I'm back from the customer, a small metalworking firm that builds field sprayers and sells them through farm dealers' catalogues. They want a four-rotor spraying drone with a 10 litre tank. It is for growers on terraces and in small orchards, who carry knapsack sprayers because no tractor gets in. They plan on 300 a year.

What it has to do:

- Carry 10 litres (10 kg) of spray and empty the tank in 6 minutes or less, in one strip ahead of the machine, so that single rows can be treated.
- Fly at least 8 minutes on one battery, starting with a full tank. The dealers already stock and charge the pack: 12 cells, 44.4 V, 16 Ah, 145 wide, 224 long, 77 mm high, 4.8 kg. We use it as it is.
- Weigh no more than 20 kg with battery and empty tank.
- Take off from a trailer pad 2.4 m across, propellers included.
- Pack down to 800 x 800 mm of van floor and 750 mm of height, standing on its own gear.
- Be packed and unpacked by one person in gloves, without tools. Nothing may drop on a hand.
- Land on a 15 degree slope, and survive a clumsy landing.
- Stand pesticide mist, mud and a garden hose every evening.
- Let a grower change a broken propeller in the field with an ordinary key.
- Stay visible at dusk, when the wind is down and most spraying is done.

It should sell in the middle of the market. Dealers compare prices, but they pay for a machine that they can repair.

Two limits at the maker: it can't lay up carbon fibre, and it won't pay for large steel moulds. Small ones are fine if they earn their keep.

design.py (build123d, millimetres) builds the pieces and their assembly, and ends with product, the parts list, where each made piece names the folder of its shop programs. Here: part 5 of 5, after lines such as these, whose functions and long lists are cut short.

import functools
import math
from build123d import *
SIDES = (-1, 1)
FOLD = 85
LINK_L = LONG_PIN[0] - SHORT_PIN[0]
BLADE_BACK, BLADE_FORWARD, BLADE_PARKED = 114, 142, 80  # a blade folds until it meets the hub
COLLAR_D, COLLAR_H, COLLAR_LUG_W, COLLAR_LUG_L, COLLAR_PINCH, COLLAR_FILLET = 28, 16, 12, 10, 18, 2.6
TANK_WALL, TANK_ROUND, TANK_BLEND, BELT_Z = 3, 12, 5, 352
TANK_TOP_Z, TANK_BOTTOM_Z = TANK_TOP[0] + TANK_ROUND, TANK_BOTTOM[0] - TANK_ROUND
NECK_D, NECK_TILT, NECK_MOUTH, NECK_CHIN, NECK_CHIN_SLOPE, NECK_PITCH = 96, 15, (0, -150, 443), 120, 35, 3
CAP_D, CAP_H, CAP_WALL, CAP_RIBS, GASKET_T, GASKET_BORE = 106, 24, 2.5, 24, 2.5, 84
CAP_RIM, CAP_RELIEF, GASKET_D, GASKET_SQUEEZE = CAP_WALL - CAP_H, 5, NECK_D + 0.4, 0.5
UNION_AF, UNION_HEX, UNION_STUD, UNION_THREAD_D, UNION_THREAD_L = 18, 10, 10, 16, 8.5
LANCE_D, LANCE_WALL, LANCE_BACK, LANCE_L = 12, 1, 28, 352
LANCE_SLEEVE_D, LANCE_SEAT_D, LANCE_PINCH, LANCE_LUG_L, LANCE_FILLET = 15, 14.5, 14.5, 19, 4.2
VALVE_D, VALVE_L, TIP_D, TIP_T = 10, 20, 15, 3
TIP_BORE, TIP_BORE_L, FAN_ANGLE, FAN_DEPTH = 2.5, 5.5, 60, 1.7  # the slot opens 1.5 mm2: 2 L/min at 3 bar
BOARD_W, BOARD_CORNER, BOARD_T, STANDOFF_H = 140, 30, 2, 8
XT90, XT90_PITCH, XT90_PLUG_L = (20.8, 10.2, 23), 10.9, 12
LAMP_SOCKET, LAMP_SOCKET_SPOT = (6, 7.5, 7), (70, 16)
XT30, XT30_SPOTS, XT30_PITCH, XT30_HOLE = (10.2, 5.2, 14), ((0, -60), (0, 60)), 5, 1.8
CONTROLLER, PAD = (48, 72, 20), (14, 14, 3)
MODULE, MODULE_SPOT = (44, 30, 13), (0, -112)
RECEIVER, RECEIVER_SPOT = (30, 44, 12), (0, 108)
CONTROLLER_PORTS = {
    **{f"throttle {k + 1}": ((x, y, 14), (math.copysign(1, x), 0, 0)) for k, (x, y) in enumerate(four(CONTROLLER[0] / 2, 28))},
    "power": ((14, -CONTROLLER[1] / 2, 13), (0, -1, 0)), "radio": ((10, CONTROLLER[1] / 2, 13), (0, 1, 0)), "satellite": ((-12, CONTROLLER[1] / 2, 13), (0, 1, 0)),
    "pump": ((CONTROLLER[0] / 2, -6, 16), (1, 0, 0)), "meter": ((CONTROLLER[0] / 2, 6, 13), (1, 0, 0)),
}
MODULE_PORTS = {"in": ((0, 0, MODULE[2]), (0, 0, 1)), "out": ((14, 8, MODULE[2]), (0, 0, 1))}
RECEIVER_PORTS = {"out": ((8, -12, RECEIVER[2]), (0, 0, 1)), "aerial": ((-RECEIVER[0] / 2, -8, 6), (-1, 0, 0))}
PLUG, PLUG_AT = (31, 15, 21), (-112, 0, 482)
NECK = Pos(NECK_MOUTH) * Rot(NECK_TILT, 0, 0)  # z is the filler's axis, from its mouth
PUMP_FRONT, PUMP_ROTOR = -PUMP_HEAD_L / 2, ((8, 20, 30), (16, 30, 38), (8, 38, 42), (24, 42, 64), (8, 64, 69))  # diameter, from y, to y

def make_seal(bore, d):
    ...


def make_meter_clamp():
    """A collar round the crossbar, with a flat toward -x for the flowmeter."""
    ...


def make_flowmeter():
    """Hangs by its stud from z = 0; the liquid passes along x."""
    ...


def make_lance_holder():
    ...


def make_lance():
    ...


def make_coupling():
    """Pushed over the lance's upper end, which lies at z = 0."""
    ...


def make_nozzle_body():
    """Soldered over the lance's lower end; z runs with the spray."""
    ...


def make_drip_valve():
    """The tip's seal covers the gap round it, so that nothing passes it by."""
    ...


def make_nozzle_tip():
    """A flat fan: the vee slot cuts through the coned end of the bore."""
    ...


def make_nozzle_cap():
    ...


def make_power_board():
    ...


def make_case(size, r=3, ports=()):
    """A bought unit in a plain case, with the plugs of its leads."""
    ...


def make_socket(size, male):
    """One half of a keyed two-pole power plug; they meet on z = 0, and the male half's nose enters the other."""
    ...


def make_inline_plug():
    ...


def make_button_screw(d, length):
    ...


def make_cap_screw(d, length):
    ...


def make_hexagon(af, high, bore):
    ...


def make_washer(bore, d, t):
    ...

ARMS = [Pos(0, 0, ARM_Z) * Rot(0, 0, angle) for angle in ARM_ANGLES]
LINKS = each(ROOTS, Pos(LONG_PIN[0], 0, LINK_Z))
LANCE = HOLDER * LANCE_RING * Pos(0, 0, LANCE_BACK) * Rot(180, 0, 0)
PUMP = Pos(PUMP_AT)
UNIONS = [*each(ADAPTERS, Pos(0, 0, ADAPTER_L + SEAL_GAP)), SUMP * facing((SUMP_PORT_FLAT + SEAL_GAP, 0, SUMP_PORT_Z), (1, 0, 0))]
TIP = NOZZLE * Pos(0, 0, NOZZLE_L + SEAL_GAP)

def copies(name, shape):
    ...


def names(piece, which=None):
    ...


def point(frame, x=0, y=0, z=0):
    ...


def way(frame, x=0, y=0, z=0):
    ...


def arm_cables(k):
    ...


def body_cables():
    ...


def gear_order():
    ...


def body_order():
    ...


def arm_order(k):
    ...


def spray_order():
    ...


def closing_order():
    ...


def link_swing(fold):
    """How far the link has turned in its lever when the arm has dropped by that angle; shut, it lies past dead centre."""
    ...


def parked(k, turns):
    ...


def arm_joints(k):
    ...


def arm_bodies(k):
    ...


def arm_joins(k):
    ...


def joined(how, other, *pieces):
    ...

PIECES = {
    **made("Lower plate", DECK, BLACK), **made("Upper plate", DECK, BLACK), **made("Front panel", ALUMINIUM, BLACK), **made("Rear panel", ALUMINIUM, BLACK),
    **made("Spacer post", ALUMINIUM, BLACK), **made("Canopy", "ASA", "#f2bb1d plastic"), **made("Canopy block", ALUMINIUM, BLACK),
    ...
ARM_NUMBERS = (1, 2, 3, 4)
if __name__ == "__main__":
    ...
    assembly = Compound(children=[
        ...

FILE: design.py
        *copies("Meter clamp", make_meter_clamp()),  # Meter clamp
        *copies("Flowmeter", make_flowmeter()),  # Flowmeter
        *copies("Lance holder", make_lance_holder()),  # Lance holder
        *copies("Lance sleeve", make_washer(LANCE_D, LANCE_SLEEVE_D, COLLAR_H)),  # Lance sleeve
        *copies("Lance screw", make_cap_screw(4, 12)),  # Lance screw
        *copies("Lance", make_lance()),  # Lance
        *copies("Lance coupling", make_coupling()),  # Lance coupling
        *copies("Nozzle body", make_nozzle_body()),  # Nozzle body
        *copies("Drip valve", make_drip_valve()),  # Drip valve
        *copies("Tip seal", make_seal(6, TIP_D)),  # Tip seal
        *copies("Nozzle tip", make_nozzle_tip()),  # Nozzle tip

        *copies("Nozzle cap", make_nozzle_cap()),  # Nozzle cap
        *copies("Power board", make_power_board()),  # Power board
        *copies("Standoff", make_hexagon(5.5, STANDOFF_H, 3)),  # Standoff
        *copies("Board screw", make_button_screw(3, 5)),  # Board screw
        *copies("Motor socket", make_socket(XT90, False)),  # Motor socket
        *copies("Motor plug", make_socket((*XT90[:2], XT90_PLUG_L), True)),  # Motor plug
        *copies("Lamp socket", make_case(LAMP_SOCKET, 0.9)),  # Lamp socket
        *copies("Auxiliary socket", make_case(XT30, 1.5)),  # Auxiliary socket
        *copies("Damping pad", make_case(PAD, 0.9)),  # Damping pad
        *copies("Flight controller", make_case(CONTROLLER, ports=CONTROLLER_PORTS.values())),  # Flight controller
        *copies("Power module", make_case(MODULE, ports=MODULE_PORTS.values())),  # Power module
        *copies("Receiver", make_case(RECEIVER, ports=RECEIVER_PORTS.values())),  # Receiver
        *copies("Battery socket", make_socket(PLUG, False)),  # Battery socket
        *copies("Battery plug", make_socket(PLUG, True)),  # Battery plug
        *copies("Pump plug", make_inline_plug()),  # Pump plug
    ])

    product = {
        "name": "Agricultural spraying quadcopter, 10 L",
        "yearly": 300,
        "pieces": PIECES,
        "bodies": {"frame": ["Lower plate-1"], **{name: parts for k in range(4) for name, parts in arm_bodies(k).items()}, "pump": ["Pump rotor-1"], "cap": ["Filler cap-1", "Vent valve-1", "Cap gasket-1"]},
        "joins": [join for k in range(4) for join in arm_joins(k)]
        + joined("solder", "Power board-1", "Motor socket", "Lamp socket", "Auxiliary socket") + joined("weld", "Tank-1", "Drain boss", "Filler ring", "Tank boss")
        + joined("glue", "Power board-1", "Damping pad") + joined("glue", "Flight controller-1", "Damping pad")  # self-adhesive faces, which peel off
        + joined("glue", "Lower plate-1", "Power module", "Receiver")  # on double-sided tape
        + joined("glue", "Lower plate-1", "Side seal", "End seal") + [["Panel seal-1", "Front panel-1", "glue"], ["Panel seal-2", "Rear panel-1", "glue"], ["Mast pin-1", "Mast-1", "press"]]
        + [[insert, boss, "press"] for insert, boss in zip(names("Boss insert"), names("Tank boss"))]  # set hot
        + joined("stake", "Tank-1", "Tank insert")  # set blind with a pulling tool
        + joined("tie", "Battery-1", "Battery strap") + joined("tie", "Battery tray-1", "Battery strap")  # drawn tight and closed by hook and loop
        + [[foot, f"Skid-{k // 2 + 1}", "press"] for k, foot in enumerate(names("Foot"))]
        + [[tee, f"Skid-{1 + (k in (1, 2))}", "glue"] for k, tee in enumerate(names("Skid tee"))] + [[tee, f"Crossbar-{k // 2 + 1}", "glue"] for k, tee in enumerate(names("Bar tee"))]
        + [[peg, f"Arm tube-{k + 3}", "snap"] for k, peg in enumerate(names("Hose peg"))]
        + [["Lance holder-1", "Leg-1", "clamp"], ["Meter clamp-1", "Crossbar-2", "clamp"], ["Nozzle body-1", "Lance-1", "solder"]]
        + [["Lance holder-1", "Lance sleeve-1", "clamp"], ["Lance sleeve-1", "Lance-1", "press"], ["Vent valve-1", "Filler cap-1", "snap"]]
        + [["Lance coupling-1", "Lance-1", "press"]]  # a toothed collet grips and an O-ring seals inside the coupling
        + [["Battery plug-1", "Battery socket-1", "press"]],  # held by its sprung contacts
        "joints": [joint for k in range(4) for joint in arm_joints(k)] + [
            {"name": "pump", "type": "hinge", "on": "frame", "moves": "pump", "at": point(PUMP, y=PUMP_ROTOR[0][1]), "axis": [0, 1, 0]},
            {"name": "cap", "type": "screw", "on": "frame", "moves": "cap", "at": point(NECK), "axis": way(NECK, z=1), "pitch": NECK_PITCH, "range": [0, 360 * (GASKET_SQUEEZE - GASKET_T - CAP_RIM) / NECK_PITCH], "comes_out": True},
        ],
        "loops": [{"between": [f"link {k + 1}", f"arm {k + 1}"], "at": point(LINKS[k], -LINK_L), "axis": way(ARMS[k], y=1)} for k in range(4)],
        "stops": [{"joint": f"link {n}", "at": at, "between": [f"Arm socket-{n}", f"{other}-{n}"]} for n in ARM_NUMBERS for at, other in ((0, "Latch lever"), (link_swing(FOLD), "Hinge root"))],
        # 0.095 N m/A: 30 A steady and 80 A peak; 100 rpm/V at 44.4 V
        "drives": [{"joint": f"rotor {n}", "by": [f"Stator-{n}", f"Magnet ring-{n}"], "rated": 2.8, "peak": 7.6, "speed": 26640} for n in ARM_NUMBERS]
        + [{"joint": "pump", "by": ["Pump-1", "Pump rotor-1"], "rated": 0.15, "peak": 0.3, "speed": 21000}],
        "balances": True,
        "tools": [{"on": "Tank-1", "at": [0, 0, BELT_Z], "payload_kg": 10}],
        "carries": [{"on": ["Tank-1"], "newtons": 100}, {"on": names("Hub"), "newtons": 600, "way": [0, 0, 1]}],  # the spray, and full thrust
        # Rail 44.4 V from the battery, through its anti-spark plug (the isolator) to the power board: 72 A in hover, 250 A at full thrust, 320 A for moments.
        #   Each speed controller: XT90 and two 12 AWG leads through its arm; the motor's three 12 AWG leads plug into it; throttle lead from the flight controller.
        #   Pump (own driver, 1.4 A): 4 A fuse, rear XT30, service grommet, inline plug; throttle lead from the flight controller. Power module: 2 A fuse, front XT30.
        # Rail 12 V, 0.14 A, from the power board's converter, fused at 1 A in and 0.5 A out: one two-core lead, plugged at both ends, through each arm to its lamp board.
        # Rail 5 V, 3 A, from the power module: flight controller, and through it receiver, satellite antenna and flowmeter. The motors are disarmed by radio.
        # Liquid: tank, strainer, sump, 12 mm hose, pump, 12 mm hose, flowmeter, 6 mm hose, lance, anti-drip valve, flat-fan tip.
        #   The tip takes 2.2 L/min at 3.5 bar; what the pump gives beyond that, or against a blocked tip, goes round through its bypass valve.
        "cables": [lead for k in range(4) for lead in arm_cables(k)] + body_cables(),
        "order": gear_order() + body_order() + [step for k in range(4) for step in arm_order(k)] + spray_order() + closing_order(),
        "show": [
            {"light": True, "seconds": 0.3},
            {"move": {**{f"rotor {k + 1}": parked(k, 5) for k in range(4)}, "pump": 1440}, "seconds": 3.5, "steady": True},
            {"move": {f"blade {n}{letter}": side * BLADE_PARKED for n in ARM_NUMBERS for letter, side in zip("ba", SIDES)}, "seconds": 0.8},
            {"move": {f"link {n}": link_swing(FOLD) for n in ARM_NUMBERS}, "seconds": 1.4},
        ],
        "spec": {
            "grams": 15300,
            "volts": 44.4,
            "loads": [{"in": wetted, "bar": 3.5} for wetted in ("Port adapter-2", "Hose union-2", "Lance-1", "Nozzle body-1")],
            "flows": [  # the two rigid stretches; hoses, pump and flowmeter lie between them
                {"of": "water", "bar": 0.03, "in": [0, 0, TANK_BOTTOM_Z + 2 * TANK_WALL], "out": point(UNIONS[2], z=UNION_HEX), "bore": 5},
                {"of": "water", "bar": 3.5, "in": point(LANCE, z=-10), "out": point(TIP, z=TIP_BORE_L - 1), "bore": TIP_BORE},
            ],
        },
    }
